Subject: Take-out robots for our 75 to 350 t presses

We run injection moulding machines in some forty plants, three shifts a day, and we pay for every repair ourselves. We want a five-axis take-out robot that reaches in from above, with a two-axis servo wrist for the moulding and a second arm for the runner. We would take 400 a year at up to 26,000 euros each.

The wrist carries 8 kg including the tool, the runner gripper 1 kg. Both arms need 900 mm of vertical and 550 mm of crosswise travel. The moulding's tool must reach 950 mm out from the foot's centre, and both arms must set down 1300 mm to the side of the press axis. The wrist tips the tool 90 degrees either way and turns it at least a quarter turn either way. Lifting out 900 mm may take 0.6 s, travelling 1300 mm aside 1.2 s. Positions must repeat within 0.2 mm.

The foot bolts to our adapters: four M16 on 350 x 150 mm, 250 mm beside the press axis. Nothing may rise more than 1650 mm above that face, because of the cranes, and the robot may weigh 360 kg. Our tools have four M6 on 50 x 30 mm and dowels of 6 and 5 mm, 24 mm apart. We supply single-phase 230 V, 2.8 kW, and air at 0.5 MPa. The press connects by Euromap 67; its gate and stop contacts must stop the robot.

The halls have oil mist and plastic dust. Our fitters have hand tools and should change any belt or motor within a shift.

You are a sheet-metal and machining shop with a long milling table. Your moulder takes nothing wider than 450 mm, and your foundry works in sand.

# The design

**What the crane and the mould ask of the arms**

The height limit settles the arms first. The slides end up about 730 mm above the foot. A one-piece arm needs some 200 mm of guide above that and then stands its whole stroke higher: 730 + 200 + 900 = 1830 mm, against 1650. So both arms telescope. A middle frame runs in the slide, and a final stage runs on the frame and goes twice as far. The product frame moves 500 mm for 1000 mm at the tool, the runner frame 525 for 1050.

The second stage could have its own motor. That puts about 6 kg of motor and reducer on the frame and adds a driver, which the price doesn't favour. Instead, a closed AT5 belt runs round two idlers on the frame. The slide's upright grips one run and the final stage the other, so the stage follows without a drive of its own.

For the product arm I allow 12 kg for the frame and 21 kg for stage, wrist and payload. At 15 m/s² at the tool the frame needs (12 + 4 x 21) x 7.5 + (12 + 2 x 21) x 9.81 = 1250 N. A 750 W motor of 2.39 N m, through 8:1 and a 20-tooth S8M pulley, gives 2.39 x 8 x 0.95 / 0.02546 = 713 N rated and twice that at peak. It would move the arm, but holding alone takes 530 N, 74 % of the rating. An air cylinder of 25 mm bore with a 10 mm rod lifts 412 mm² x 0.5 MPa = 206 N. That leaves 324 N to hold and about 1040 N at peak.

The pulley hangs on the reducer's shaft with no outer bearing. At peak the belt pulls on it with at least 1.43 kN. I therefore buy reducers with taper roller output bearings for 3000 N, and an M8 end screw clamps this long pulley on its shaft. The belt's preload, and its pull 58.5 mm out from the flange, must yet be checked against that rating. The runner arm needs much less: 400 W through 5:1, size 15 guides and no cylinder.

**A load that hangs in front of its beam**

The arms hang up to 1126 mm in front of the beam's middle. With 55 kg for the product slide, 30 kg for the runner slide and 25 kg for the crosswise frame, the beam is twisted by (55 x 1.13 + 30 x 0.96 + 25 x 0.65) x 9.81, about 1.05 kN m. That asks for a closed section. I take a steel box, 200 x 100 x 8. At the end of travel the carriage is 722 mm past the last stand bolt; the box twists 0.6 mrad there, 0.7 mm at the outer arm. The same box in aluminium would save weight but give 2 mm, and swing longer before it settles.

Two size 25 rails stand 144 mm apart on welded strips. Strips and shoulders are milled in one set-up on the long table, after welding. Each rail has three blocks.

In the crosswise frame weight counts twice, since it is carried and accelerated. Its two side members are 6063 extrusions, 50 x 110, with 10 mm chords for the threads. In steel the pair would weigh 29 kg more, most of what the mass limit leaves.

Both slides share the two rails on these members. A second pair of rails would let the arms pass each other, at the cost of a second frame. On shared rails their axes come no closer than 160 mm; whether that suits the mouldings and their runners must be asked of the buyer.

**Moving it aside in time**

About 150 kg travels along the beam. At 6 m/s² that takes 900 N. A 750 W motor through 8:1 and a 40-tooth AT5 pulley gives 1141 N at peak and 2 m/s. A rack would also do it, but needs grease in a dusty hall. The open belt lies still along the beam, and two idlers lift it over the pulley. Motor, reducer, pulley and idlers sit on one plate that lifts out of the carriage after four screws, once the belt is unclamped. The crosswise drives, 400 W each, give 809 N at peak, enough for 80 kg at 10 m/s².

The seven drivers ride on the carriage. In a fixed cabinet they would send fourteen motor and encoder cables through the traverse chain; now it carries six cables and one air tube.

**The wrist and its cables**

The tool face is 103 mm from the flip axis. Of these, 55 are a milled neck under the tool bracket, 44 mm wide: without it a tipped tool's plate would lie at 48 mm and strike the wrist's shells, which stand out to 92. With the load's centre 205 mm from that axis, flipping needs 8 x 9.81 x 0.205 = 16 N m, and 0.3 for the neck itself, against 22 rated, and 41 N m while the arm speeds upward, against 54 at peak. Both wrist axes use 100:1 strain-wave gears with braked 100 W motors. The swivel gear is hollow, so cables and tubes pass its 21 mm bore, where they can't catch on the mould. Only the tool's six air tubes loop outside, across the flip axis. Turning 160 degrees over 720 mm of cable is 222 degrees a metre, and the cable is rated for 360. The air tubes enter the arm lower down and take the same turn over only about 0.2 m.

**Making 400 a year**

Carriage, slides, uprights and the product drive's bracket are A356 sand castings with 2 degrees of draft and about 3 mm of stock on milled faces. At this volume a pattern pays, and a die would not. Flat or small parts, such as the runner's drive plate, are milled from 6061. Frames and stages are extrusions with milled guide seats. Chain tables, guards and the control box are laser-cut and bent sheet.

End caps, nose and wrist shells are moulded in ABS; the nose, 400 mm wide, is the largest. The driver housing is 606 mm wide, too large for the moulder, so its halves are vacuum formed from flame-retardant ABS and trimmed differently.

Guides, servos, reducers, belts, chains and valves are stock items. Guide blocks have wipers against the dust.

**Putting it together, and taking it apart**

The stand is welded and faced, then beam, rails and carriage go on, then the crosswise frame and slides. Each arm is built on the bench and hung on its upright. Wrist, gripper, control box, driver unit, chains and covers follow.

For service, the rear driver shell comes off alone after four screws. The traverse and vertical belts are open lengths clamped at their ends. The closed crosswise and doubling belts run on idlers that slide off one-sided pins after an E-clip. The swivel belt is the slowest to change: it runs round the cables' sleeve, so the wrist must come apart for it.

**Check against the brief**

- Payload 8 kg and 1 kg: the product arm's lift, crosswise and flip drives suffice by the sums above, on estimated masses; the runner arm's lift still needs its sum, and both arms are to be tested.
- Vertical travel: met, 1000 and 1050 mm. Crosswise: met, 640 mm each, though one arm must make way for the other.
- Reach: met, 1088 mm to the middle of the tool's screw pattern. Sideways from the press axis: met, 1467 mm for the wrist and 1459 for the gripper.
- Wrist: turn met, 160 degrees either way, with the arms drawn apart; the air tubes' life under that twist is to be tested. Tip of 90 degrees either way: missed. To one side the neck keeps the tool's plate clear of the wrist's shells. On the other the combs of the air tubes stand out to 129 mm from the flip axis, in the way of a plate at 48 + 55 = 103. Before release those tubes must be led behind the wrist; their way across the flip axis, and their length over the half turn, have still to be worked out. For the neck the mould must open 55 mm wider; whether the presses allow it is an open question to the buyer.
- Times: 0.50 s up and 0.98 s aside by calculation; to be tested.
- Repeatability of 0.2 mm: to be tested.
- Height: met, 1466 mm with the runner arm up.
- Mass: about 320 kg by estimate; to be weighed.
- Supply: 230 V x 12 A = 2.8 kW. The traverse peaks at 900 N x 2 m/s = 1.8 kW before losses; the draw with both arms rising is still to be added up, and a full cycle tested.
- Adapter bolts: met, 17 mm holes on 350 x 150 mm. Tool face: met, four M6 on 50 x 30 mm and dowel holes of 6 and 5 mm, 24 apart. Euromap 67 socket: met, 50 poles.
- Gate and stop: read on two channels by a safety controller, which cuts the drivers' torque and the contactor; to be tested.
- Repair within a shift: to be tested.
- Three shifts a day: the life of belts, guides and gears isn't calculated yet.
- Oil mist and dust: missed at the electrics. Driver housing and control box have open vents, which need filters before release, and a sum for the cooling with them. The housing's notch for the traverse chain's cables and the gaps round its two arms need seals.
- Price: not yet costed against the 26,000 euros. Stock drives, the doubling belts, shared rails, sand castings and formed shells serve it.

Weak spots, all open: a traverse buffer takes 50 J, while the carriage at full speed carries 150 x 2² / 2 = 300 J, so a full-speed stop is the drivers' work. If they fail, 250 J are left to break the stop, so before release each end of the beam needs a shock absorber and a stop that take the whole 300 J and the motor's push. Over a stroke of 50 mm that is at least 300 / 0.05 + 1141 = 7.1 kN; the stop's fastening, and room for the absorber under the carriage, have still to be worked out. The product arm can meet its bumpers with 12 x 1.5² / 2 + 21 x 3² / 2 = 108 J; what they take must be found out too. Swivel and flip have no hard stops and rely on encoders, limits and brakes; each needs a stop that takes the drive's peak of 75 or 54 N m and the energy of the turning load. The model doesn't have the changes named here yet: it still has the 50 J buffers with their weak stops, the air tubes' combs in the plate's way, unfiltered vents, unsealed gaps in the driver housing and a wrist without stops.

design.py (build123d, millimetres) builds the pieces and their assembly, and ends with product, the parts list, where each made piece names the folder of its shop programs. Its other words: bodies: what moves as one, the first standing still; joins: how the copies of a body hold; joints: a tree, each at 0 in the pose drawn; couples: gears, screws, belts and cables; cables: drawn only; order: each copy with the way it comes from, and how far; show: about six seconds of the product at work; stands: false if it is held, hung or bolted down; mounted: what a wall, door or bench holds; slings: cloth or cord fast to two bodies; yearly: how many are made in a year; spec: the ratings, loads, sizes and flows of such a product; drives: what moves each axis; tools: tool points with their payload. Part 1 of 6:

FILE: design.py
"""Five-axis take-out robot for injection moulding machines, with a runner arm and a two-axis servo wrist."""
from contextlib import contextmanager
from dataclasses import dataclass
from functools import cache
from math import acos, asin, atan2, copysign, cos, degrees, hypot, pi, radians, sin, tan

from build123d import *

# Heights are measured from the underside of the foot. Each link has its own origin in plan.
RIGHT, LEFT, BACK, FRONT, UP, DOWN = (1, 0, 0), (-1, 0, 0), (0, 1, 0), (0, -1, 0), (0, 0, 1), (0, 0, -1)
CUT = Mode.SUBTRACT

# Metric screws: pitch, clearance hole, head diameter, counterbore, key
PITCH = {3: 0.5, 4: 0.7, 5: 0.8, 6: 1, 8: 1.25, 10: 1.5, 12: 1.75}
CLEAR = {3: 3.4, 4: 4.5, 5: 5.5, 6: 6.6, 8: 9, 10: 11, 12: 13.5}
HEAD = {3: 5.5, 4: 7, 5: 8.5, 6: 10, 8: 13, 10: 16, 12: 18}
SINK = {3: 6.5, 4: 8, 5: 9.5, 6: 11, 8: 14, 10: 17.5, 12: 20}
KEY = {3: 2.5, 4: 3, 5: 4, 6: 5, 8: 6, 10: 8, 12: 10}
CLINCH = {3: (4.2, 6.3, 1.5), 4: (5.4, 7.9, 2), 5: (6.4, 8.7, 2)}  # self-clinching nuts: hole, body, height
PRESS, SLIP = -0.02, 0.02  # reamed holes for dowels
N7 = -0.01  # seats of ball bearings


@dataclass(frozen=True)
class Guide:
    """A profile rail with its ball block."""
    size: int
    rail_w: float
    rail_h: float
    rail_screw: str
    rail_hole: float
    rail_grip: float
    height: float
    block_w: float
    block_l: float
    holes: tuple
    block_d: int
    thread: float  # depth in the block


@dataclass(frozen=True)
class Servo:
    """A servo motor; the planetary reducer of its size has the same flange at both ends."""
    square: float
    pilot: float
    circle: float
    shaft: float
    d: int
    shaft_l: float
    gear_l: float = 0
    gear_shaft_l: float = 0
    key: float = 0
    gear_shaft: float = 0


@dataclass(frozen=True)
class Toothing:
    """The section of a timing belt."""
    name: str
    pitch: int
    back: float
    tooth: float
    tip: float
    root: float
    cord: float  # from a pulley's tips to the pitch line
    ledge: float  # a clamp's ledges begin so far beside the belt

    @property
    def groove(self):
        """A clamp's grooves take the whole tooth."""
        return self.tooth + 0.1


@dataclass(frozen=True)
class Bearing:
    """An idler's ball bearing, with the sizes of the pin that carries it."""
    bore: int
    d: int
    ring: float  # over the inner ring
    shim: float  # DIN 988

    @property
    def seat(self):
        return self.bore + 1

    @property
    def head(self):
        return self.bore + 5


AT5 = Toothing("AT5", 5, 1.5, 1.2, 2.5, 3.6, 0.6, 3)
S8M = Toothing("S8M", 8, 2, 3, 3, 5.2, 0.7, 4)
BEARING_6002 = Bearing(15, 32, 20.5, 21)
BEARING_6904 = Bearing(20, 37, 25.5, 28)
E_CLIP, PIN_TIP = (12, 23, 1.3, 10.4), 15  # DIN 6799: groove, outside, thickness and gap; and the end of the pins that it is made for


@dataclass(frozen=True)
class Drive:
    """A reducer on a plate with its toothed pulley; an open belt is lifted over the pulley by two idlers."""
    servo: Servo
    plate: float
    teeth: int
    belt: float
    idlers: tuple = ()  # along the belt, from the pulley
    rise: float = 0
    ratio: int = 5
    rpm: int = 3000  # of the motor, at the axis's full speed
    overload: int = 3  # the driver's torque limit, in rated torques
    collar: float = 9.5  # from the plate to pulley and idlers
    toothing: Toothing = AT5
    bearing: Bearing = BEARING_6002
    deflectors: tuple = ()  # toothed wheels that lead the belt from the first idler to the pulley
    boss: float = 0  # of the plate's thickness, what the pins' bosses add to a cast wall

    @property
    def radius(self):
        return self.teeth * self.toothing.pitch / (2 * pi)

    @property
    def tip(self):
        return round(self.radius - self.toothing.cord, 1)

    @property
    def reach(self):
        """From the reducer's flange to the middle of the belt."""
        return self.plate + self.collar + RIM + self.belt / 2

    @property
    def pins(self):
        return [*((x, -self.rise) for x in self.idlers), *self.deflectors]


@dataclass(frozen=True)
class Anchor:
    """What holds an end of the drive belt on a middle frame."""
    length: int
    thick: float
    foot: float
    foot_screw: str
    plate: float
    screw: str
    row: float  # from screw to screw along the belt
    jack: int
    jack_z: float  # over the frame


@dataclass(frozen=True)
class Arm:
    """A telescopic arm with its slide. Its origin is the axis of the middle frame."""
    at: tuple  # on the beam's coordinates
    half_w: float
    faces: tuple  # from the axis to the face with the drive belt, and to that with the doubling belt
    wall: float
    z: tuple  # ends of the middle frame
    guide: Guide
    drive: Drive
    drive_z: float
    anchor: Anchor
    belt_l: int
    side: int  # toward the drive belt, in y
    hand: int  # toward the motor, in x
    stage: tuple  # section of the final stage
    stage_z: tuple
    slide_blocks: tuple
    stage_blocks: tuple
    grips: tuple  # heights at which slide and final stage hold the doubling belt
    y_blocks: tuple
    y_grip: float
    plate_y: tuple
    table_screws: tuple
    y_range: tuple
    z_range: tuple  # of the middle frame; the tool goes twice as far

    @property
    def face(self):
        return self.half_w + self.guide.height

    @property
    def front(self):
        return self.faces[0]

    @property
    def rear(self):
        return self.faces[1]

    @property
    def belt_back(self):
        return self.front + self.anchor.thick + self.drive.toothing.back

    @property
    def upright_t(self):
        return UPRIGHT_SCREW_L - self.guide.block_d

    @property
    def rail_l(self):
        return self.z[1] - self.z[0] - 5

    @property
    def stage_x(self):
        return self.face + self.stage[0] / 2


RAIL_PITCH, RAIL_END = 60, 20
SHOULDER_H, SEAT_PLAY = 3, 0.5  # rails and blocks are pushed against a milled shoulder, and have room on their other side
DRAFT, CAST_R, CAST_STOCK = 2, 3, 3  # sand castings: draft, fillets, and the stock on faces that are milled
GUIDE_25 = Guide(25, 23, 22, "M6x20", 7, 13, 40, 48, 84, (35, 35), 6, 8)
GUIDE_20 = Guide(20, 20, 17.5, "M5x20", 6, 9, 30, 44, 77, (36, 32), 5, 6)
GUIDE_15 = Guide(15, 15, 15, "M4x16", 4.5, 9.7, 28, 34, 61, (26, 26), 4, 5)
SERVO_750 = Servo(80, 70, 90, 19, 6, 35, 95, 63, 6, 22)
SERVO_400 = Servo(60, 50, 70, 14, 5, 30, 68, 50, 5, 14)
SERVO_100 = Servo(40, 30, 46, 8, 4, 25)
WAVE_RATIO = 100
SHIM = 1.5  # DIN 988
# Through 8:1, carriage and product slide each weigh on their motor like some 15 rotors
X_DRIVE = Drive(SERVO_750, 24, 40, 32, (-60, 60), 15, 8, 4800, 2, SHIM)
Y_DRIVE = Drive(SERVO_400, 12, 30, 25, ratio=8, rpm=4800, overload=2)
# Both idlers of the product drive lie low, so that the upper clamp comes far down; a deflector leads the belt round the upper one
Z1_DRIVE = Drive(SERVO_750, 24, 20, 60, (-162, -68), 22, 8, 4500, 2, SHIM, S8M, BEARING_6904, ((-115, 18.5),), 9)
Z2_DRIVE = Drive(SERVO_400, 12, 32, 25, (-50, 50), 26)  # its upper idler lies clear of the clamp while the bumper is squeezed

# Belts, idlers and clamps
# The belts have high-flex cords, rated for 20 teeth and for idlers of 50 mm on the back
BELT_PRESS = 0.5  # the belt's tension holds it on its idlers, which stand so far into its straight run
GROOVE_FLANK, LEDGE_SCREW, LEDGE_W = 30, 3, 7  # a clamp's grooves and ledges
DOUBLING_W = 16
RIM = 3  # by which a pulley is wider than its belt on each side
PULLEY_FLOOR = 19  # of the product pulley's bore, between the shaft's end and the head of its end screw
IDLER_R, BEARING_W, PIN_HEAD_H = 25, 9, 2
CARRIER_W, CARRIER_T, CARRIER_ENDS, CARRIER_SLOTS, CARRIER_TRAVEL = 30, 10, (-64, 28), (-54, -38), 4  # along the belt, from the pin
X_CLAMP_L = 40
PRODUCT_ANCHOR = Anchor(56, 12, 5, "BM5x12", 4, "BM4x12", 20, 5, 4.5)
RUNNER_ANCHOR = Anchor(40, 16, 6, "M5x12", 5, "M4x16", 13, 6, 6.5)
ANCHOR_FOOT_L, ANCHOR_TRAVEL = 22, 6
GRIP_L = 50
STOP_W, STOP_L, STOP_H, BUMPER_Z = 50, 25, 34, 28
BUMPER_D, BUMPER_L, BUMPER_GAP = 20, 20, 1  # past the gap at the end of its range, a slide has 15 mm free for the squeeze and an arm 9
SLIDE_BUMPER_L = 25  # between the slides; it has 10 mm free for the squeeze before the arms meet
X_STOP_H, BUFFER_Z, BUFFER_D, BUFFER_L, OVERRUN = 36, 20, 32, 40, 3  # past the overrun the carriage has 30 mm free for the squeeze

# Stand and beam
FOOT_L, FOOT_T, FOOT_HOLES = 420, 14, (350, 150)
STAND_H, STAND_TOP_T, STAND_REACH, CHEEK_T, WEB_T, WEB_X = 400, 18, 1022, 6, 4, 140
BEAM_W, BEAM_H, BEAM_WALL, BEAM_X = 200, 100, 8, (-278, 1872)
BEAM_FACED = 2  # milled off the underside
BEAM_TOP = STAND_H - BEAM_FACED + BEAM_H
BEAM_MID = sum(BEAM_X) / 2
STRIP_Y, STRIP_T, STRIP_SHOULDER = (55, 85), 8, 4  # the welded strips under the rails
SEAT_Z = BEAM_TOP + STRIP_T
X_RAIL_Y, X_RAIL_L = 72, 2110
X_RANGE = (-430, 1170)
X_ANCHORS, X_ANCHOR_T, X_ANCHOR_EAR, X_ANCHOR_FOOT, X_CLAMP_T, X_JACK_Z = (-120, 1795), 20, 52, 26, 6, 20
X_BELT_H = 27.5  # the middle of the belt over the beam
X_PULLEY_Y, X_STOP_Y = -18, -20
X_BELT_Y = X_PULLEY_Y + X_DRIVE.rise + IDLER_R - BELT_PRESS
X_BELT_Z = BEAM_TOP + X_BELT_H
CAP_MOUTH, CAP_WALL, CAP_RISE = 1056, 2.5, 8  # the upper lip from the middle of the beam, and over its top
CAP_STEP = (11, 20, 102)  # the step in its sides' lower edge: from and to along the beam, and under the top
X_SHELF_X, X_SHELF_Z, X_SHELF_Y, SHELF_T = (877, 1841), 260, 368, 3
CAM_Z, CAM_W = 516, 20  # the shelf's upper flange, which the zone switch sees
BOX_X, BOX_Z, BOX_D, BOX_T = (170, 768), (110, 450), 108, 2
BOX_PLATE_Y = BEAM_W / 2 + 14

# Carriage and crosswise frame; the origin is the frame's centre line over the middle of the beam
CARRIAGE_X = 492
CARRIAGE_ENDS, CARRIAGE_Z = (-302, 160), (SEAT_Z + GUIDE_25.height, 570)
SKIRT_Y, SKIRT_Z = (-104, -97), 537  # it hangs over the front guide blocks
X_BLOCKS, DOG_X = (-242, -82, 78), 115
CASSETTE_EAR_T = 10
MEMBER_X, MEMBER_W, MEMBER_H, MEMBER_Y, MEMBER_SIDE, MEMBER_CHORD = 129, 50, 110, (-1380, 90), 5, 10
MEMBER_Z = CARRIAGE_Z[1]
MEMBER_TOP = MEMBER_Z + MEMBER_H
Y_RAIL_Y, Y_RAIL_L = -710, 1100
Y_PULLEY_X, Y_PULLEY_Y, Y_IDLER_Y, Y_JACK_Y = 187, -50, -1315, 17.5
Y_DROP = 13  # by which the brackets step down beside the members
Y_BELT_Z = MEMBER_TOP - Y_DROP - Y_DRIVE.collar - RIM - Y_DRIVE.belt / 2
LOOP_R = Y_DRIVE.tip + AT5.tooth + AT5.back  # to the back of a closed belt
TIE_T, NOSE_Y = 15, -1363
Y_SHELF_X, Y_SHELF_Y, Y_SHELF_T = (108, 351), (-1320, -106), 2.5
HOUSING_L, HOUSING_H, HOUSING_D, HOUSING_R, HOUSING_WALL = 598, 350, 165, 130, 3.1  # each shell
HOUSING_Y, HOUSING_Z, HOUSING_DRAFT, DRIVER_PLATE_T, APPARATUS_FOOT = 272, 713, 3, 5, 2.5
HOUSING_SEAM = 0.3
POST_D, POST_L = 12, HOUSING_SEAM + HOUSING_D - HOUSING_WALL

# Slides and arms
SLIDE_Z, SLIDE_T = MEMBER_TOP + GUIDE_20.height, 20
SLIDE_TOP = SLIDE_Z + SLIDE_T
SLIDE_WEB, SLIDE_STEP, SLIDE_BAR = SLIDE_Z + 7, SLIDE_Z + 12, SLIDE_Z - 18  # the floors of its pockets, and the bar under the product slide's front
STEP_Z = SLIDE_TOP - SHOULDER_H  # uprights and the runner's drive plate stand in milled steps, against a shoulder
UPRIGHT_SCREW_L, UPRIGHT_RIB, UPRIGHT_FOOT = 25, 9, (36, 20)
TABLE_T, COVER_T, COVER_X, COVER_Z = 4, 1.5, 845, (621, 803)
PRODUCT = Arm((460, -676), 35, (24, 40), 8, (482, 1247), GUIDE_20, Z1_DRIVE, 864, PRODUCT_ANCHOR, 760, -1, 1, (45, 70), (340, 1030), (754, 832), (899, 1000), (775, 955),
              (-62, 31), 43.5, (-115, 72), (-70, -30, 62), (-450, 190), (-364, 136))
RUNNER = Arm((471, -482), 25, (28, 28), 6, (485, 1275), GUIDE_15, Z2_DRIVE, 806, RUNNER_ANCHOR, 770, 1, -1, (30, 40), (365, 996), (775, 876), (881, 961), (812.5, 923.5),
             (-18, 102), 39.5, (-63, 155), (55, 102, 140), (-480, 160), (-348, 177))
STOP_REACH = BUMPER_GAP + BUMPER_L + STOP_L / 2
Y_STOPS = (PRODUCT.at[1] + PRODUCT.plate_y[0] + PRODUCT.y_range[0] - STOP_REACH, RUNNER.at[1] + RUNNER.plate_y[1] + RUNNER.y_range[1] + STOP_REACH)
END_PLATE_T, END_LIP = 8, (19, 12)  # the lip would catch the final stage if the doubling belt broke
BRACKET_Y, BRACKET_Z = (-138, -128, -42), (SLIDE_STEP - SHOULDER_H, 908)  # the product drive's bracket: its front below and above, and its back
BRACKET_TOE, BRACKET_HEEL, BRACKET_FOOT_T, GUSSET_T, GUSSET_TOP, BOSS_D = 102, -97, 12, 9, 790, 34
STRIKER = (44, 12, 10)
TONGUE_T, TONGUE_Z = 20, 926  # the top of the product stage is cut back to clear the chains
CYLINDER_AT, CYLINDER_D, CYLINDER_BORE, CYLINDER_L, ROD_D = (-56, -58), 28, 25, 552, 10
CYLINDER_CAP, PISTON_T, ROD_THREAD = 11, 10, 20
DUCT_T = 1.5

# Cable chains: nine joints of 20 degrees make the bend
CHAIN_JOINTS, CHAIN_PITCH, X_CHAIN_PITCH, CHAIN_TAB, CHAIN_WALL = 9, 25, 30, 30, 2.5
CHAIN_GAP, X_CHAIN_GAP = (p / tan(pi / 2 / CHAIN_JOINTS) for p in (CHAIN_PITCH, X_CHAIN_PITCH))
X_CHAIN, Y_CHAIN, Z1_CHAIN, Z2_CHAIN = (80, 40), (58, 38), (50, 28), (50, 28)  # width, height
X_CHAIN_Y, X_CHAIN_BEND, X_CHAIN_LINKS = 318, 1160, (8, 21)
Y_CHAIN_X, CHAIN_SHOE_T = (748, 808), 2
Y1_CHAIN_BEND, Y1_CHAIN_LINKS, Y2_CHAIN_BEND, Y2_CHAIN_LINKS = -1076, (9, 12), -90, (17, 8)
Z1_CHAIN_X, Z1_CHAIN_Y, Z1_CHAIN_LINKS = 122, (-8, 43), (9, 16)
Z2_CHAIN_X, Z2_CHAIN_Y, Z2_CHAIN_LINKS = 105, 60, (10, 15)
Z_CHAIN_FOOT = {PRODUCT: 816, RUNNER: 785}
TABLE_TOP = MEMBER_Z + Y_CHAIN[1] + CHAIN_GAP

# Wrist; the origin is the swivel axis
ADAPTER_Z, NECK_Z, HEAD_Z = 312, 286, (260, 272)
NECK_D, HOLLOW_D = 90, 21
APRON_T, APRON_Z = 10, 236
SPINE_Y, SPINE_W, CASE_Y, CASE_W, CASE_TOP = (-32, -22), 142, -48, 96, 224
HUB_Z, HUB_D, BARREL_Y, FLIP_MOTOR_Z = 20, 74, 52, 140
SWIVEL_MOTOR_AT, MOTOR_PLATE_Z, SWIVEL_BELT_Z = (-42.8, 0), (226, 236), 246
SWIVEL_TEETH, FLIP_TEETH = (40, 24), (24, 24)  # driven and driving pulley, 3 mm pitch
MOTOR_SHIFT = (-3, 1)  # the wrist motors slide so far in their slots: inward to pass the belt over the flanges, outward to tension it
ROLLER_BORE, ROLLER_D, ROLLER_W, CLAMP_RING_T, CLAMP_GAP = 35, 60, 10, 3, 0.1  # a crossed-roller bearing without holes; both its rings are clamped
TOOL_Z, TOOL_W, TOOL_Y = -28, 72, (15, 71)
TOOL_NECK, TOOL_FLANGE = (44, 55), (66, 14)  # the neck's width and length, and the width and thickness of its flange
FACE_Z = TOOL_Z - TOOL_NECK[1]
SHELL_Y, SHELL_WALL, SHELL_TOP = (-52, 48), 2.5, 276
WAIST, SHOULDER, BROW = 76, 92, 7  # half widths of the shells, and how far the shoulders stand out in front
GRIPPER_Z, JAW_Z = (100, 303), 148
GRIPPER_POST, MOUNT_Z, CLAMP_Z, SLIT = (16, 60), 343, (304, 341), 3  # two slit clamps on a post set the gripper's turn
FLAT = 0.5  # under the set screws of the wrist's drives
LIFT = -FACE_Z  # the tool face hangs lower than the foot


# ---------------------------------------------------------------- features
def plane(axis, at):
    """The sketch plane across an axis: (y, z) for x, (x, z) for y and (x, y) for z."""
    return {"x": Plane.YZ.offset(at), "y": Plane.XZ.offset(-at), "z": Plane.XY.offset(at)}[axis]


def outline(corners, on=Plane.XY):
    """A polygon; a third number at a corner is its radius."""
    area = sum(p[0] * q[1] - q[0] * p[1] for p, q in zip(corners, [*corners[1:], corners[0]]))
    with BuildSketch(on) as sketch:
        Polygon(*[c[:2] for c in (corners if area > 0 else corners[::-1])], align=None)
        for u, v, radius in (c for c in corners if len(c) > 2 and c[2]):
            fillet(sketch.vertices().sort_by_distance((u, v, 0))[0], radius)
    return sketch.sketch


def rectangle(u0, u1, v0, v1, r=0):
    return [(u0, v0, r), (u1, v0, r), (u1, v1, r), (u0, v1, r)]


def prism(axis, corners, a, b, mode=Mode.ADD):
    extrude(outline(corners, plane(axis, min(a, b))), abs(b - a), dir={"x": RIGHT, "y": BACK, "z": UP}[axis], mode=mode)


def block(x0, x1, y0, y1, z0, z1, mode=Mode.ADD):
    with Locations(((x0 + x1) / 2, (y0 + y1) / 2, (z0 + z1) / 2)):
        Box(abs(x1 - x0), abs(y1 - y0), abs(z1 - z0), mode=mode)


def rod(axis, d, a, b, at=((0, 0),), mode=Mode.ADD):
    with Locations(*[plane(axis, (a + b) / 2).location * Pos(u, v) for u, v in at]):
        Cylinder(d / 2, abs(b - a), mode=mode)


def turned(profile):
    """A body of revolution about z from (diameter, z) points."""
    revolve(outline([(d / 2, z) for d, z in profile], Plane.XZ), Axis.Z)


def bore(d, mouths, way, depth):
    """Holes that go in against the way that their mouths look."""
    with Locations(*[Plane(p, z_dir=way).location for p in mouths]):
        Cylinder(d / 2, depth, align=(Align.CENTER, Align.CENTER, Align.MAX), mode=CUT)


def slot(axis, d, length, along_u, a, b, at):
    with BuildSketch(plane(axis, (a + b) / 2)) as sketch:
        with Locations(*at):
            SlotOverall(length, d, rotation=0 if along_u else 90)
    extrude(sketch.sketch, abs(b - a) / 2, both=True, mode=CUT)


def bent(axis, line, t, a, b, r=None):
    """Sheet of thickness t bent along a line through its middle, inside radius r, from a to b on the axis."""
    points, r, sides = [Vector(*p) for p in line], r or t, ([], [])
    ways = [(q - p).normalized() for p, q in zip(points, points[1:])]
    for p, u, v in zip(points, [ways[0], *ways], [*ways, ways[-1]]):
        mitre, turn = Vector(-u.Y - v.Y, u.X + v.X) / (1 + u.dot(v)), u.cross(v).Z
        for side, s in zip(sides, (1, -1)):
            corner = p + mitre * (s * t / 2)
            side.append((corner.X, corner.Y, 0 if abs(turn) < 1e-6 else r if turn * s > 0 else r + t))
    prism(axis, sides[0] + sides[1][::-1], a, b)


def drafted(axis, corners, a, b, end_r=0):
    """A solid from its outline at a to b on the x or z axis; it narrows by the pattern's draft."""
    with BuildPart() as solid:
        extrude(outline(corners), abs(b - a), taper=DRAFT)
        if end_r:
            fillet(solid.faces().sort_by(Axis.Z)[-1].edges(), end_r)
        if b < a:
            mirror(about=Plane.XY, mode=Mode.REPLACE)
    return plane(axis, a).location * solid.part


def cored(axis, corners, mouth, floor):
    """A pocket that the sand leaves in a casting, filleted round its floor."""
    add(drafted(axis, corners, mouth, floor, CAST_R), mode=CUT)


@dataclass
class Facing:
    """A face that is milled on a casting: its outline across an axis, where it lies, and where the stock over it ends."""
    name: str
    axis: str
    corners: list
    level: float
    stock: float

    def cut(self):
        prism(self.axis, self.corners, self.level, self.stock, CUT)


def flats(d, a, b):
    """On a shaft along z, for two set screws at right angles."""
    block(d / 2 - FLAT, d, -d, d, a, b, CUT)
    block(-d, d, d / 2 - FLAT, d, a, b, CUT)


def grid(us, vs):
    return [(u, v) for u in us for v in vs]


def pair(half, about=0):
    return about - half, about + half


def circle(d, count, start=0, about=(0, 0)):
    return [(about[0] + d / 2 * cos(a), about[1] + d / 2 * sin(a)) for a in (radians(start + 360 * k / count) for k in range(count))]


def on(axis, at, spots):
    """Points of a sketch plane, in space."""
    return [{"x": (at, u, v), "y": (u, at, v), "z": (u, v, at)}[axis] for u, v in spots]


def seat(at, z, y):
    """The place whose own z and y look the given ways."""
    return Plane(at, x_dir=Vector(y).cross(Vector(z)), z_dir=z).location


def point(place, *p):
    return tuple((place * Pos(*p)).position)


def toward(place, way):
    return tuple(Vector(point(place, *way)) - place.position)


@dataclass
class Screws:
    """Like screws: their size ("B" before it for button heads), the way their heads look, where the heads bear and how much they clamp."""
    size: str
    way: tuple
    seats: list
    grip: float

    def __post_init__(self):
        self.d, self.length = map(int, self.size.lstrip("BM").split("x"))

    def below(self, depth):
        return [tuple(Vector(p) - Vector(self.way) * depth) for p in self.seats]

    def placed(self, place):
        return Screws(self.size, toward(place, self.way), [point(place, *p) for p in self.seats], self.grip)

    def holes(self, sunk=0):
        """Clearance holes, with a counterbore that deep."""
        bore(CLEAR[self.d], self.seats, self.way, self.grip)
        if sunk:
            bore(SINK[self.d], self.below(-sunk), self.way, sunk)

    def tapped(self, through=0):
        """Threads through a wall of that thickness, or blind ones with the core drilled deeper."""
        pitch = PITCH[self.d]
        depth = through or round(self.length - self.grip + 2 * pitch + 0.5)
        bore(self.d, self.below(self.grip), self.way, depth)
        if not through:
            bore(self.d - pitch, self.below(self.grip), self.way, depth + round(3 * pitch))

    def clinched(self, sheet):
        """Holes for nuts that are pressed in from behind a sheet of that thickness."""
        bore(CLINCH[self.d][0], self.below(self.grip), self.way, sheet)

    def threads(self, depth):
        return [{"male": False, "d": self.d, "pitch": PITCH[self.d], "from": a, "to": b} for a, b in zip(self.below(self.grip), self.below(self.grip + depth))]


@dataclass
class Dowels:
    """Like dowels in a joint face: pressed into the piece behind it, and a slip fit in the one that their way looks to."""
    d: int
    length: int
    way: tuple
    seats: list
    inside: float  # the pressed length

    def placed(self, place):
        return Dowels(self.d, self.length, toward(place, self.way), [point(place, *p) for p in self.seats], self.inside)

    def reamed(self, fit, way, through, depth):
        bore(self.d + fit, self.seats, way, through or depth + 3)

    def pressed(self, through=0):
        self.reamed(PRESS, self.way, through, self.inside)

    def slipped(self, through=0):
        self.reamed(SLIP, tuple(-Vector(self.way)), through, self.length - self.inside)


# ---------------------------------------------------------------- standard parts
@cache
def make_screw(size):
    """ISO 4762 cap screw, or ISO 7380 button head."""
    d, length = map(int, size.lstrip("BM").split("x"))
    shank = [(0, -length), (0.78 * d, -length), (d, 0.12 * d - length), (d, 0)]
    button, height = size[0] == "B", 0.55 * d if size[0] == "B" else d
    head = [(1.9 * d, 0), (1.9 * d, 0.08 * d), (1.6 * d, 0.3 * d), (0.85 * d, height)] if button else [(HEAD[d], 0), (HEAD[d], 0.9 * d), (0.9 * HEAD[d], d)]
    with BuildPart() as screw:
        turned([*shank, *head, (0, height)])
        with BuildSketch(Plane.XY.offset(height)):
            RegularPolygon((0.625 * d if button else KEY[d]) / 2, 6, major_radius=False)
        extrude(amount=-0.55 * height, mode=CUT)
    return screw.part


@cache
def make_set_screw(d, length):
    with BuildPart() as screw:
        turned([(0, -length), (0.76 * d, -length), (d, 0.12 * d - length), (d, 0), (0, 0)])
        with BuildSketch():
            RegularPolygon(d / 4, 6, major_radius=False)
        extrude(amount=-0.4 * length, mode=CUT)
    return screw.part


@cache
def make_ring(bore_d, outer_d, length):
    """An inner ring, hollow shaft or standoff."""
    with BuildPart() as ring:
        turned([(bore_d, 0), (outer_d, 0), (outer_d, length), (bore_d, length)])
    return ring.part


@cache
def make_dowel(d, length, chamfer=0.6):
    with BuildPart() as dowel:
        turned([(0, 0), (d - 2 * chamfer, 0), (d, chamfer), (d, length - chamfer), (d - 2 * chamfer, length), (0, length)])
    return dowel.part


@cache
def make_nut(d, flats, height):
    with BuildPart() as nut:
        with BuildSketch():
            RegularPolygon(flats / 2, 6, major_radius=False)
            Circle(d / 2, mode=CUT)
        extrude(amount=height)
    return nut.part


@cache
def make_lock_nut(d, flats, hexagon, height):
    """ISO 10511, with a nylon ring."""
    with BuildPart() as nut:
        add(make_nut(d, flats, hexagon))
        turned([(d, hexagon), (0.94 * flats, hexagon), (0.8 * flats, height), (d, height)])
    return nut.part


@cache
def make_bearing_outer_ring(outer_d, width, inner_ring_d):
    """With its balls and seals, which stand back from the faces."""
    rim, lip = outer_d - 3, inner_ring_d + 0.6
    with BuildPart() as ring:
        turned([(outer_d, 0), (outer_d, width), (rim, width), (rim, width - 0.3), (lip, width - 0.3), (lip, 0.3), (rim, 0.3), (rim, 0)])
    return ring.part


@cache
def make_clinch_nut(d):
    shank, body, height = CLINCH[d]
    with BuildPart() as nut:
        turned([(d, -0.9), (shank, -0.9), (shank, 0), (body, 0), (body, height), (d, height)])
    return nut.part


@cache
def make_grommet(width, length, radius, wall):
    """For a round hole, a slot or a window in a wall that lies under z = 0. The brushes that close the windows round the cables are left out"""
    with BuildPart() as grommet:
        for grow, z0, z1, mode in ((0, -wall, 0, Mode.ADD), (2, 0, 1, Mode.ADD), (2, -wall - 1, -wall, Mode.ADD), (-1.5, -wall - 1, 1, CUT)):
            with BuildSketch(Plane.XY.offset(z0)):
                if 2 * radius < width:
                    RectangleRounded(width + 2 * grow, length + 2 * grow, radius + grow)
                elif width < length:
                    SlotOverall(length + 2 * grow, width + 2 * grow, rotation=90)
                else:
                    Circle(radius + grow)
            extrude(amount=z1 - z0, mode=mode)
    return grommet.part


TOOTHED_WASHER = (5.3, 10, 0.6)  # DIN 6798 A: under each earth lug it bites into a patch that is masked when the piece is coated
EARTH_SCREW = Screws("M5x10", UP, [(0, 0, 1 + TOOTHED_WASHER[2])], 1 + TOOTHED_WASHER[2])


@cache
def make_earth_lug():
    with BuildPart() as lug:
        rod("z", 10, 0, 1)
        block(-2, 2, 0, 15, 0, 1)
        block(-2, 2, 7, 15, 0, 4)
        EARTH_SCREW.holes()
    return lug.part


@cache
def make_e_clip():
    groove, d, thick, gap = E_CLIP
    with BuildPart() as clip:
        turned([(groove, 0), (d, 0), (d, thick), (groove, thick)])
        block(0, d, *pair(gap / 2), 0, thick, CUT)
    return clip.part


def rail_section(guide, play=0):
    w, h = guide.rail_w / 2 + play, guide.rail_h
    half = [(w, 0), (w, 0.3 * h), (w - 2, 0.4 * h), (w - 2, 0.6 * h), (w, 0.7 * h), (w, 0.9 * h), (w - 1.5, h + play)]
    return half + [(-y, z) for y, z in half[::-1]]


def rail_screws(guide, length):
    count = (length - 2 * RAIL_END) // RAIL_PITCH + 1
    return Screws(guide.rail_screw, UP, [((k - (count - 1) / 2) * RAIL_PITCH, 0, guide.rail_grip) for k in range(count)], guide.rail_grip)


def block_screws(guide, size, grip):
    return Screws(size, UP, on("z", guide.height + grip, grid(pair(guide.holes[0] / 2), pair(guide.holes[1] / 2))), grip)


@cache
def make_rail(guide, length):
    with BuildPart() as rail:
        prism("x", rail_section(guide), *pair(length / 2))
        rail_screws(guide, length).holes(sunk=guide.rail_h)
        bore(guide.rail_hole, rail_screws(guide, length).seats, UP, guide.rail_grip)
    return rail.part


@cache
def make_block(guide):
    """A ball block with its end caps and wipers; the origin lies on the rail's seat."""
    with BuildPart() as runner:
        block(*pair(0.36 * guide.block_l), *pair(guide.block_w / 2), 5, guide.height)
        block(*pair(guide.block_l / 2), *pair(guide.block_w / 2 - 0.5), 5, guide.height - 1)
        prism("x", rail_section(guide, 0.05), *pair(guide.block_l / 2), CUT)
        if guide is GUIDE_25:  # grease nipple
            for d, length in ((9, 4), (5, 8), (6.5, 11)):
                rod("x", d, guide.block_l / 2 + length - 4, guide.block_l / 2 + length, [(0, guide.height - 8)])
        bore(guide.block_d, block_screws(guide, "M5x10", 0).seats, UP, guide.thread)
    return runner.part


def motor_screws(servo):
    ear = {80: 8, 60: 6, 40: 5}[servo.square]
    return Screws(f"M{servo.d}x{ {80: 20, 60: 16, 40: 20}[servo.square]}", UP, on("z", ear, circle(servo.circle, 4, 45)), ear)


def gear_screws(drive):
    """From the pulley's side through the plate into the reducer, the heads sunk, or on spot faces in a cast wall."""
    servo = drive.servo
    grip = drive.plate - (drive.boss + 2 if drive.boss else servo.d + 1)
    return Screws(f"M{servo.d}x{ {17: 30, 13: 25, 6: 16}[grip]}", DOWN, on("z", -grip, circle(servo.circle, 4, 45)), grip)


def fluted(servo):
    """The square of a motor, its corners cleared for the flange screws."""
    half, corner = servo.square / 2, servo.square / 2 - servo.circle / 2 * cos(pi / 4) + HEAD[servo.d] / 2 + 1
    quarter = [(half, half - corner - 3), (half - corner, half - corner), (half - corner - 3, half)]
    return [p for u, v in ((1, 0), (0, 1), (-1, 0), (0, -1)) for p in ((x * u - y * v, x * v + y * u) for x, y in quarter)]


@cache
def make_motor_case(servo, length):
    """Flange on z = 0, stator and brake behind it, with the power plug on +x."""
    half, screws = servo.square / 2, motor_screws(servo)
    with BuildPart() as case:
        prism("z", rectangle(-half, half, -half, half, 3), 0, screws.grip)
        prism("z", fluted(servo), screws.grip, length)
        rod("z", servo.pilot - 0.02, -3, 0)
        block(half, half + 10, -8, 8, length - 30, length - 6)
        rod("z", servo.shaft + 0.02, -3, length, mode=CUT)  # its bearings
        rod("z", half + 0.6, screws.grip + 6, length - 12, mode=CUT)
        screws.holes()
    return case.part


@cache
def make_rotor(servo, length):
    with BuildPart() as rotor:
        rod("z", servo.shaft, -servo.shaft_l, length)
        rod("z", servo.square / 2, motor_screws(servo).grip + 6.2, length - 12.2)
        if servo is SERVO_100:
            flats(servo.shaft, -servo.shaft_l, -8)
    return rotor.part


@cache
def make_encoder(servo):
    """17-bit absolute encoder under its cap, with its plug on +x."""
    half = servo.square / 2
    with BuildPart() as cap:
        prism("z", fluted(servo), 0, 0.45 * half)
        rod("z", 1.25 * half, 0, 0.65 * half)
        fillet(cap.edges().group_by(Axis.Z)[-1], 0.1 * half)
        block(half, half + 8, -6, 6, 0, 0.45 * half)
        rod("z", servo.shaft + 1, 0, 2, mode=CUT)
    return cap.part


def hub_screw(servo):
    """Across the slit of the reducer's clamp hub."""
    size, x, y = ("M5x16", 15.5, 6) if servo is SERVO_750 else ("M4x12", 11.5, 5)
    return Screws(size, BACK, [(x, y, servo.gear_l - 14)], y + 0.75)


@cache
def make_reducer_case(servo):
    """Output flange on z = 0, the motor's flange at the other end."""
    half, length = servo.square / 2, servo.gear_l
    with BuildPart() as case:
        prism("z", rectangle(-half, half, -half, half, 4), 0, 16)
        rod("z", servo.square - 2, 16, length - 16)
        prism("z", rectangle(-half, half, -half, half, 4), length - 16, length)
        rod("z", servo.pilot - 0.02, -5, 0)
        rod("z", servo.gear_shaft + 0.1, -5, 20, mode=CUT)
        rod("z", 0.6 * servo.square + 0.2, 15, length, mode=CUT)
        rod("z", servo.pilot, length - 4, length, mode=CUT)
        bore(SINK[hub_screw(servo).d], hub_screw(servo).below(-half), BACK, half)
        for z, way in ((0, DOWN), (length, UP)):
            bore(servo.d, on("z", z, circle(servo.circle, 4, 45)), way, 15)
    return case.part


# The product pulley is longer than its shaft, so a screw in the shaft's centre hole (DIN 332 DR M8) clamps it on the shaft's end, with 20 N m
PULLEY_SCREW = Screws("M8x35", DOWN, [(0, 0, -SERVO_750.gear_shaft_l - PULLEY_FLOOR)], PULLEY_FLOOR)


@cache
def make_reducer_output(servo):
    """Planet carrier with its keyed shaft."""
    with BuildPart() as carrier:
        rod("z", servo.gear_shaft, -servo.gear_shaft_l, 16)
        rod("z", 0.6 * servo.square, 15.1, servo.gear_l - servo.shaft_l - 6)
        block(*pair(servo.key / 2), 0, key_top(servo), 2 - servo.gear_shaft_l, -25)
        if servo is SERVO_750:
            PULLEY_SCREW.tapped()
    return carrier.part


@cache
def make_reducer_input(servo):
    """Sun gear with the slit clamp hub for the motor's shaft."""
    top = servo.gear_l - 5
    with BuildPart() as sun:
        rod("z", 0.6 * servo.square, servo.gear_l - servo.shaft_l - 5.5, top)
        rod("z", servo.shaft, servo.gear_l - servo.shaft_l - 1, top, mode=CUT)
        block(0, servo.square, -0.75, 0.75, top - 18, top, CUT)
        hub_screw(servo).holes(sunk=servo.square / 4)
        hub_screw(servo).tapped(servo.square / 4)
    return sun.part


def toothed(tip, teeth, depth, a, b):
    """The toothed rim of a timing pulley."""
    step = 2 * pi / teeth
    shape = ((0.18, tip - depth), (0.3, tip), (0.5, tip), (0.7, tip), (0.82, tip - depth))
    prism("z", [(r * cos((k + f - 0.5) * step), r * sin((k + f - 0.5) * step)) for k in range(teeth) for f, r in shape], a, b)


def flanged(tip, teeth, depth, belt, rim=RIM, lip=3.5):
    toothed(tip, teeth, depth, *pair(belt / 2 + rim / 2))
    for s in (-1, 1):
        rod("z", 2 * (tip + lip), s * (belt / 2 + rim / 2), s * (belt / 2 + rim))


def key_top(servo):
    return servo.gear_shaft / 2 + servo.key / 2 - 0.5


@cache
def make_pulley(drive):
    """Flanged timing pulley with a keyway and a set screw over the key; the origin is its middle. The product pulley's bore is stepped."""
    servo, half, stepped = drive.servo, drive.belt / 2 + RIM, drive is Z1_DRIVE
    floor = drive.reach - servo.gear_shaft_l if stepped else -half
    with BuildPart() as pulley:
        flanged(drive.tip, drive.teeth, drive.toothing.tooth, drive.belt)
        rod("z", servo.gear_shaft + 0.02, floor, half, mode=CUT)
        block(*pair(servo.key / 2 + 0.01), 0, key_top(servo) + 0.2, floor, half, CUT)
        bore(5, [(0, drive.tip + 1, 0)], BACK, drive.tip)
        if stepped:
            PULLEY_SCREW.placed(Pos(0, 0, drive.reach)).holes(sunk=half + floor - PULLEY_FLOOR)
    return pulley.part


def bearing_seats(half, bearing):
    """With a shoulder for the outer ring only."""
    d, waist = bearing.d + N7, bearing.d - 3
    return [(d + 0.8, half), (d, half - 0.4), (d, half - BEARING_W), (waist, half - BEARING_W), (waist, BEARING_W - half), (d, BEARING_W - half), (d, 0.4 - half), (d + 0.8, -half)]


@cache
def make_toothed_idler(drive, belt):
    half = belt / 2 + RIM
    with BuildPart() as idler:
        flanged(drive.tip, drive.teeth, drive.toothing.tooth, belt)
        revolve(outline([(0, -half), (0, half), *((d / 2, z) for d, z in bearing_seats(half, drive.bearing))], Plane.XZ), Axis.Z, mode=CUT)
    return idler.part


@cache
def make_open_belt(drive, length):
    """Along x, its back on y = 0 and its teeth toward -y."""
    kind = drive.toothing
    tooth = ((-kind.root / 2, 0), (-kind.tip / 2, kind.tooth), (kind.tip / 2, kind.tooth), (kind.root / 2, 0))
    teeth = [(x + kind.pitch / 2 + dx, -kind.back - dy) for x in range(0, length, kind.pitch) for dx, dy in tooth]
    with BuildPart() as belt:
        prism("z", [(0, 0), (0, -kind.back), *teeth, (length, -kind.back), (length, 0)], *pair(drive.belt / 2))
    return belt.part


@cache
def make_belt_bight(drive):
    """The part of an open belt that the idlers lift over the pulley. It travels with the drive, so it is drawn apart from the straight run"""
    back, (first, last, *deflectors) = drive.toothing.back, drive.pins
    smooth, meshed = IDLER_R + back / 2, -drive.tip - back / 2  # the belt turns left round an idler, and right round a toothed wheel
    wheels = [(first, smooth), *((at, meshed) for at in (*deflectors, (0, 0))), (last, smooth)]
    runs = [degrees(atan2(q[1] - p[1], q[0] - p[0]) - asin((s - r) / hypot(q[0] - p[0], q[1] - p[1]))) for (p, r), (q, s) in zip(wheels, wheels[1:])]
    with BuildPart() as bight:
        with BuildSketch():
            with BuildLine():
                arcs = [CenterArc(at, abs(r), a - copysign(90, r), (b - a) % copysign(360, r)) for (at, r), a, b in zip(wheels, [0, *runs], [*runs, 0])]
                for before, after in zip(arcs, arcs[1:]):
                    Line(before @ 1, after @ 0)
            trace(line_width=back)
        extrude(amount=drive.belt / 2, both=True)
        block(first[0] - 20, last[0] + 20, first[1] - 30, first[1] - IDLER_R + BELT_PRESS + 0.3, *pair(drive.belt), CUT)
    return bight.part


@cache
def make_closed_belt(centres, width, crossed):
    """AT5 belt round pulleys at y = 0 and y = centres. Its teeth are drawn only where it runs onto them"""
    root = LOOP_R - AT5.back
    with BuildPart() as belt:
        with BuildSketch():
            with Locations((0, centres / 2)):
                SlotCenterToCenter(centres, 2 * LOOP_R, rotation=90)
                SlotCenterToCenter(centres, 2 * root, rotation=90, mode=CUT)
        extrude(amount=width / 2, both=True)
        for s, first in ((1, 0), (-1 if crossed else 1, centres - 20)):
            teeth = [(s * x, y + dy) for y in range(first, first + 21, 5) for x, dy in ((root + 0.1, -1.2), (Y_DRIVE.tip, -0.8), (Y_DRIVE.tip, 0.8), (root + 0.1, 1.2))]
            prism("z", [(s * (root + 0.6), first - 1.2), *teeth, (s * (root + 0.6), first + 21.2)], *pair(width / 2))
    return belt.part


def chain_screws(width, pitch, size, grip):
    """Two screws through the tab at a chain's end; the origin is the middle of the end, on the face that it lies on."""
    return Screws(size, UP, on("z", 3, grid([-CHAIN_TAB / 2], pair(width / 2 - 8))), grip)


def hanger_screws(width, grip):
    """Two screws through the last link of a chain that stands upright, with their nuts inside it."""
    return Screws("BM4x12", UP, on("z", grip, grid([CHAIN_PITCH / 2], pair(width / 2 - 10))), grip + CHAIN_WALL)


def chain_ends(pitch, links):
    """The places of the two ends on the inner band; their z looks into the loop."""
    return Pos(-links[0] * pitch, 0, 0), Pos(-links[1] * pitch, 0, pitch / tan(pi / 2 / CHAIN_JOINTS)) * Rot(180, 0, 0)


@cache
def make_chain(section, pitch, links, lying):
    """A cable chain; its bend begins at the origin and looks along +x."""
    (width, height), wall, turn = section, CHAIN_WALL, 180 / CHAIN_JOINTS
    half, spots, angles = width / 2, [Vector(-links[0] * pitch, 0)], [0] * links[0] + [turn * k for k in range(1, CHAIN_JOINTS)] + [180] * links[1]
    for angle in angles:
        spots.append(spots[-1] + Vector(pitch, 0).rotate(Axis.Z, angle))
    with BuildPart() as link:
        for s in (-1, 1):
            prism("y", [(0.3, -0.5), (pitch - 0.3, -0.5), (pitch - 0.6, -height), (0.6, -height)], s * half, s * (half - 3.5))
        bow = [(2, half - 3), (2, 0.3 * half), (0.3 * pitch, 0), (2, -0.3 * half), (2, 3 - half)]
        prism("z", bow + [(pitch - x, y) for x, y in bow[::-1]], -height, wall - height)
    row = [Pos(p.X, 0, p.Y) * Rot(0, -angle, 0) for p, angle in zip(spots, angles)]
    bend = range(links[0], links[0] + CHAIN_JOINTS)
    outer, rim = ([spots[k] + Vector(0, -out / cos(radians(turn / 2))).rotate(Axis.Z, angles[k] - turn / 2) for k in bend] for out in (wall, height - 1))
    laps = [spots[bend[0] - 1] + Vector(2, -1), *((spots[k] + p) / 2 for k, p in zip(bend, outer)), spots[bend[-1] + 1] + Vector(2, 1),
            spots[bend[-1] + 1] + Vector(2, height - 1), *rim[::-1], spots[bend[0] - 1] + Vector(2, 1 - height)]
    band = [spots[0], *(spots[k] for k in bend), spots[-1], spots[-1] + Vector(0, wall), *outer[::-1], spots[0] - Vector(0, wall)]
    with BuildPart() as chain:
        prism("y", [(p.X, p.Y) for p in band], -half, half)
        with Locations(*[place * Pos(pitch / 2, 0, 0) for place in row[1:-1]]):
            Box(0.4 * pitch, 0.3 * width, 2 * wall + 1, mode=CUT)
        with Locations(*row):
            add(link.part)
        for s in (-1, 1):  # the side plates overlap where they fan out
            prism("y", [(p.X, p.Y) for p in laps], s * (half - 1), s * (half - 3))
        fixed, moving = chain_ends(pitch, links)
        if lying:
            for end in (fixed * Pos(0, 0, -height), moving * Rot(180, 0, 0)):
                with Locations(end * Pos(2 - CHAIN_TAB / 2, 0, 1.5)):
                    Box(CHAIN_TAB + 4, width, 3)
                chain_screws(width, pitch, "M5x8", 3).placed(end).holes()
        else:
            for end in (fixed, moving):
                hanger_screws(width, 0).placed(end).holes()
    return chain.part


@cache
def make_bumper(d, length, stud):
    """Urethane on a threaded stud."""
    with BuildPart() as bumper:
        turned([(0, -10), (stud, -10), (stud, 0), (d, 0), (d, length - 4), (d - 4, length), (0, length)])
    return bumper.part


SENSOR_L, SENSOR_GAP = 28, 2
SENSOR_SCREW = Screws("BM3x12", UP, [(0, -9, 7)], 7)


@cache
def make_proximity_switch():
    """Its +y end senses steel up to 4 mm away; it is set at 2."""
    with BuildPart() as switch:
        block(-6, 6, *pair(SENSOR_L / 2), 0, 7)
        SENSOR_SCREW.holes()
    return switch.part


def apparatus_screws(size, screw="M4x10"):
    return Screws(screw, UP, on("z", APPARATUS_FOOT, grid([0], pair(size[1] / 2 + 6))), APPARATUS_FOOT)


@cache
def make_apparatus(size, plugs):
    """A driver, supply or switching device in its own case, on a foot with two screws, with its terminals in a row in front."""
    w, h, d = size
    with BuildPart() as unit:
        block(*pair(w / 2), *pair(h / 2 + 12), 0, APPARATUS_FOOT)
        prism("z", rectangle(*pair(w / 2), *pair(h / 2), 2), APPARATUS_FOOT, d - 8)
        with Locations((0, 0, d - 4)):
            with GridLocations(0, h / plugs, 1, plugs):
                Box(min(w / 2, 24), 0.6 * h / plugs, 8)
        apparatus_screws(size).holes()
    return unit.part


def board_screws(size):
    return Screws("M3x6", UP, on("z", 1.6, grid((*pair(size[0] / 2 - 5), *[0] * (size[0] > 150)), pair(size[1] / 2 - 5))), 1.6)


def board(size):
    with BuildPart() as card:
        block(*pair(size[0] / 2), *pair(size[1] / 2), 0, 1.6)
        bore(3.2, board_screws(size).seats, UP, 1.6)
    return card.part


# ---------------------------------------------------------------- pieces that several axes share
PINS = {"Short idler pin": (DOUBLING_W, CARRIER_T - PIN_HEAD_H, SHIM, BEARING_6002),  # the belt, the pressed length, the collar and the bearing
        "Idler pin": (Y_DRIVE.belt, Y_DRIVE.plate, Y_DRIVE.collar, Y_DRIVE.bearing), "Traverse idler pin": (X_DRIVE.belt, X_DRIVE.plate, X_DRIVE.collar, X_DRIVE.bearing),
        "Long idler pin": (Z1_DRIVE.belt, Z1_DRIVE.plate - PIN_HEAD_H, Z1_DRIVE.collar, Z1_DRIVE.bearing)}
PIN_PARTS = {BEARING_6002: ("Idler bearing", "Shim ring"), BEARING_6904: ("Large idler bearing", "Large shim ring")}
IDLERS = {X_DRIVE: ("Traverse idler", "Traverse idler pin"), Z1_DRIVE: ("Wide idler", "Long idler pin"), Z2_DRIVE: ("Idler", "Idler pin")}
SPACERS = {DOUBLING_W: "Narrow spacer", Y_DRIVE.belt: "Idler spacer", X_DRIVE.belt: "Traverse spacer", Z1_DRIVE.belt: "Wide spacer"}


@cache
def make_idler_pin(belt, seat_l, collar, bearing):
    """Pressed through its plate from behind, up to the head. The bearings slide on, and an E-clip follows"""
    end, spigot, journal, head, root = collar + belt + 2 * RIM, bearing.seat + 0.03, bearing.bore - 0.01, bearing.head, E_CLIP[0]
    low, groove, tip, neck = -seat_l - PIN_HEAD_H, end + E_CLIP[2] + 0.05, end + 3.5, PIN_TIP - 0.01
    with BuildPart() as pin:
        turned([(0, low), (head - 1, low), (head, low + 0.5), (head, -seat_l), (spigot, -seat_l), (spigot, -1.5), (journal, 0),
                (journal, end), (root, end), (root, groove), (neck, groove), (neck, tip - 0.5), (neck - 1, tip), (0, tip)])
    return pin.part


def pin_ring(length, bearing):
    """On an idler's pin, against the inner rings of its bearings"""
    bore_d, d = bearing.bore + 0.25, bearing.head
    with BuildPart() as ring:
        turned([(bore_d, 0), (d - 0.6, 0), (d, 0.3), (d, length - 0.3), (d - 0.6, length), (bore_d, length)])
    return ring.part


@cache
def make_pin_collar():
    return pin_ring(Y_DRIVE.collar, Y_DRIVE.bearing)


@cache
def make_idler_spacer(belt, bearing=BEARING_6002):
    return pin_ring(belt + 2 * RIM - 2 * BEARING_W, bearing)


def idler(drive):
    """A plain roller on the belt's back, with a bearing seat at each end"""
    half, d = drive.belt / 2 + RIM, 2 * IDLER_R
    with BuildPart() as roller:
        turned([(d - 1, -half), (d, 0.5 - half), (d, half - 0.5), (d - 1, half), *bearing_seats(half, drive.bearing)])
    return roller.part


@cache
def make_idler():
    return idler(Z2_DRIVE)


@cache
def make_traverse_idler():
    return idler(X_DRIVE)


@cache
def make_wide_idler():
    return idler(Z1_DRIVE)


def spacer(d, length, screw):
    """A post with a thread in each end"""
    with BuildPart() as post:
        turned([(0, 0), (d - 1, 0), (d, 0.5), (d, length - 0.5), (d - 1, length), (0, length)])
        for z, way in ((0, DOWN), (length, UP)):
            Screws(screw, way, [(0, 0, z)], 0).tapped()
    return post.part


def gear_seat(drive, place):
    """The bore for a reducer's pilot, its screws and the idlers' pins, in the plate that is being built."""
    down, face = toward(place, DOWN), -drive.plate
    bore(drive.servo.pilot + 0.02, [point(place, 0, 0, face)], down, drive.plate)
    gear_screws(drive).placed(place).holes(sunk=drive.servo.d + 1)
    if drive.pins:
        bore(drive.bearing.seat - 0.01, [point(place, *at, face) for at in drive.pins], down, drive.plate)
    if drive.boss:  # spot faces for the pins' heads
        bore(drive.bearing.head + 1, [point(place, *at, CAST_STOCK) for at in drive.pins], toward(place, UP), CAST_STOCK + PIN_HEAD_H)


def clamp_screws(arm):
    """Through the clamp plate into the anchor's ledges; the origin is the middle of the anchor's toothed face."""
    anchor, kind = arm.anchor, arm.drive.toothing
    return Screws(anchor.screw, UP, on("z", kind.back + anchor.plate, grid(pair(arm.drive.belt / 2 + kind.ledge + LEDGE_SCREW), (-anchor.row, 0, anchor.row))), anchor.plate)

def clamp_plate(arm):
    kind = arm.drive.toothing
    with BuildPart() as plate:
        prism("z", rectangle(*pair(arm.drive.belt / 2 + kind.ledge + LEDGE_W), *pair(arm.anchor.length / 2), 2), 0, arm.anchor.plate)
        clamp_screws(arm).placed(Pos(0, 0, -kind.back)).holes()
    return plate.part


@cache
def make_clamp_plate():
    return clamp_plate(RUNNER)


@cache
def make_wide_clamp_plate():
    return clamp_plate(PRODUCT)


def belt_grooves(kind, belt, length):
    """Grooves with sloping flanks for the belt's teeth, in the face on z = 0."""
    with BuildSketch(Plane.XY.offset(-kind.groove)) as floors:
        with GridLocations(0, kind.pitch, 1, length // kind.pitch):
            SlotOverall(belt + kind.tip, kind.tip)
    extrude(floors.sketch, kind.groove, taper=-GROOVE_FLANK, mode=CUT)


def belt_bed(kind, belt, length, depth):
    """A toothed face between two ledges as high as the belt's back, so that the screws clamp metal on metal."""
    block(*pair(belt / 2 + kind.ledge + LEDGE_W), *pair(length / 2), -depth, kind.back)
    block(*pair(belt / 2 + kind.ledge), *pair(length / 2), 0, kind.back, CUT)
    belt_grooves(kind, belt, length)


def grip_screws(belt, web, size):
    """Through a grip's web into its toothed plate; the origin is the middle of the toothed face."""
    return Screws(size, UP, on("z", AT5.back + web, grid(pair(belt / 2 + AT5.ledge + LEDGE_SCREW), pair(15))), web)


def toothed_plate(belt):
    """It clamps one run of an endless belt against a grip"""
    with BuildPart() as plate:
        belt_bed(AT5, belt, GRIP_L, 8)
        grip_screws(belt, 0, "M4x10").tapped(8 + AT5.back)
    return plate.part


@cache
def make_toothed_plate():
    return toothed_plate(Y_DRIVE.belt)


@cache
def make_narrow_toothed_plate():
    return toothed_plate(DOUBLING_W)


STOP_SCREWS = Screws("M6x30", UP, on("z", 22, grid(pair(14), [0])), 22)
JACK_Z = 6


@cache
def make_stop_block():
    """It carries a bumper, or takes the jack screw that tensions a crosswise belt"""
    with BuildPart() as stop:
        block(*pair(STOP_W / 2), *pair(STOP_L / 2), 0, STOP_H)
        STOP_SCREWS.holes(sunk=STOP_H - STOP_SCREWS.grip)
        bore(6, [(0, STOP_L / 2, BUMPER_Z)], BACK, STOP_L)
        bore(CLEAR[6], [(0, STOP_L / 2, JACK_Z)], BACK, STOP_L)
    return stop.part


def cup(width, height, depth, lean, bow, inset, mouth_lean=0):
    """A moulded cap along +z from its mouth, with 1 degree of draft. Its end is bowed and leans back by lean below the top edge, which lies on y = 0."""
    slope, radius = tan(radians(1)), (width / 2) ** 2 / (2 * bow) + bow / 2
    with BuildPart() as solid:
        with BuildSketch(Plane.XY.offset(-40)):
            with Locations((0, -height / 2)):
                Rectangle(width - 2 * inset + 80 * slope, height - 2 * inset + 80 * slope)
        extrude(amount=depth + bow + 60, taper=1)
        with Locations(Pos(0, 0, depth + bow) * Rot(degrees(atan2(lean, height)), 0, 0) * Pos(0, 0, -radius)):
            Cylinder(radius - inset, 6 * height + 2 * radius, rotation=(90, 0, 0), mode=Mode.INTERSECT)
        fillet([e for e in solid.edges() if e.center().Z > -39], 6 - inset)
        split(bisect_by=Plane((0, 0, -inset), z_dir=(0, -mouth_lean, height)))
    return solid.part


# ---------------------------------------------------------------- stand and beam
TOP_UNDER = STAND_H - STAND_TOP_T
KNEE, NOSE_OF_STAND = (224, 137), (STAND_REACH, 317)
WEB_LINE = [(WEB_X, FOOT_T), (WEB_X, 164), (STAND_REACH - 39, 354), (STAND_REACH - 39, TOP_UNDER)]
BEAM_FLOOR = BEAM_WALL - BEAM_FACED
BEAM_BOLTS = Screws("M12x25", UP, on("z", STAND_H + BEAM_FLOOR, grid((-180, 100, 400, 700, 940), pair(35))), BEAM_FLOOR)
BEAM_DOWELS = on("z", STAND_H, grid((-115, 940), [0]))
X_RAILS = [Pos(BEAM_MID, y, SEAT_Z) for y in pair(X_RAIL_Y)]
X_ANCHOR_PLACES = [seat((x, X_BELT_Y + AT5.back, X_BELT_Z), FRONT, LEFT) for x in X_ANCHORS]
X_ANCHOR_SCREWS = Screws("M8x35", RIGHT, on("x", X_ANCHOR_FOOT - X_BELT_H, grid(pair(32), [-12])), X_ANCHOR_FOOT)
X_CLAMP_SCREWS = Screws("M4x16", UP, on("z", AT5.back + X_CLAMP_T, grid([5 - X_BELT_H], (-13, 0, 13))), X_CLAMP_T)
X_JACK_SCREW = Screws("M6x25", BACK, [(0, 10, X_JACK_Z)], 15)
JACK_BLOCK_SCREWS = Screws("M6x16", UP, on("z", 8, grid([0], (26, 40))), 8)
X_STOP_SCREWS = Screws("M8x40", UP, on("z", 27, grid(pair(15), [0])), 27)
X_LOCK, X_LOCKED_AT = (-280, 8), 300  # for transport an M10 screw goes through the carriage into the beam, at that place of the traverse
FLAG_PLACE, FLAG_L, FLAG_H, FLAG_T = Pos(-150, -4, BEAM_TOP), 44, 46, 2  # the middle of its face
FLAG_SCREWS = Screws("M5x10", UP, on("z", FLAG_T, grid(pair(12), [-16])), FLAG_T)
X_JACK = seat((X_ANCHORS[0] - X_ANCHOR_EAR - 5, X_BELT_Y + AT5.back + 11, BEAM_TOP), UP, LEFT)
X_STOPS = [seat((CARRIAGE_X + end + s * (DOG_X + OVERRUN + BUFFER_L + STOP_L / 2), X_STOP_Y, BEAM_TOP), UP, (-s, 0, 0)) for s, end in zip((-1, 1), X_RANGE)]
CAP_SCREWS = Screws("BM4x8", UP, on("z", BEAM_TOP + CAP_RISE + CAP_WALL, grid([CAP_MOUTH + 9], pair(30))), CAP_WALL)
CAP_STUDS = Screws("M4x6", UP, CAP_SCREWS.below(CAP_WALL + CAP_RISE), 0)
CAP_TURNS = [Pos(BEAM_MID, 0, 0) * Rot(0, 0, angle) for angle in (0, 180)]
CAP_PLACE = seat((CAP_MOUTH, 0, BEAM_TOP + CAP_RISE + CAP_WALL), RIGHT, UP) * Rot(-1, 0, 0)
X_SHELF_SCREWS = Screws("M6x10", BACK, on("y", BEAM_W / 2 + SHELF_T, grid([X_SHELF_X[0] + 32 + 180 * k for k in range(6)], (425, 465))), SHELF_T)
BOX_SCREWS = Screws("M6x10", BACK, on("y", BEAM_W / 2 + BOX_T, grid((210, 470, 730), [430]) + grid((210, 470), [280]) + [(730, 335)]), BOX_T)
STAND_EARTH = seat((195, BEAM_W / 2 + BOX_T, 360), BACK, UP)
STAND_EARTH_SCREW = Screws(EARTH_SCREW.size, BACK, EARTH_SCREW.placed(STAND_EARTH).seats, EARTH_SCREW.grip + BOX_T)


@cache
def make_stand_foot():
    with BuildPart() as foot:
        prism("z", rectangle(*pair(FOOT_L / 2 + 3), *pair(BEAM_W / 2 + 3), 4), 0, FOOT_T)
        rod("z", 17, 0, FOOT_T, grid(pair(FOOT_HOLES[0] / 2), pair(FOOT_HOLES[1] / 2)), CUT)  # M16 into the adapter that is made for each press, and sets the foot 250 beside its axis
    return foot.part


def stand_cheek(tapped):
    with BuildPart() as cheek:
        prism("y", [(-FOOT_L / 2, FOOT_T), (FOOT_L / 2, FOOT_T), (*KNEE, 30), (*NOSE_OF_STAND, 30), (STAND_REACH, TOP_UNDER), (-FOOT_L / 2, TOP_UNDER)],
              BEAM_W / 2 - CHEEK_T, BEAM_W / 2)
        if tapped:
            BOX_SCREWS.tapped(CHEEK_T)
            STAND_EARTH_SCREW.tapped(CHEEK_T)
    return cheek.part


@cache
def make_front_cheek():
    return stand_cheek(False)


@cache
def make_rear_cheek():
    return stand_cheek(True)


@cache
def make_stand_web():
    """It closes the box between the cheeks, set back from their edges."""
    with BuildPart() as web:
        bent("y", WEB_LINE, WEB_T, *pair(BEAM_W / 2 - CHEEK_T), r=5)
    return web.part


@cache
def make_stand_back():
    """The web at the other end"""
    with BuildPart() as web:
        block(*pair(WEB_T / 2, -WEB_X), *pair(BEAM_W / 2 - CHEEK_T), FOOT_T, TOP_UNDER)
    return web.part


@cache
def make_stand_top():
    with BuildPart() as top:
        prism("z", rectangle(-FOOT_L / 2 - 3, STAND_REACH + 3, -BEAM_W / 2 - 3, BEAM_W / 2, 3), TOP_UNDER, STAND_H)
        prism("z", rectangle(-70, 60, -55, 55, 20), TOP_UNDER, STAND_H, CUT)  # lightening windows
        for x in (250, 550, 820):
            prism("z", rectangle(*pair(90, x), -55, 55, 20), TOP_UNDER, STAND_H, CUT)
        BEAM_BOLTS.tapped(STAND_TOP_T)
        bore(10 + PRESS, BEAM_DOWELS, UP, STAND_TOP_T)
    return top.part
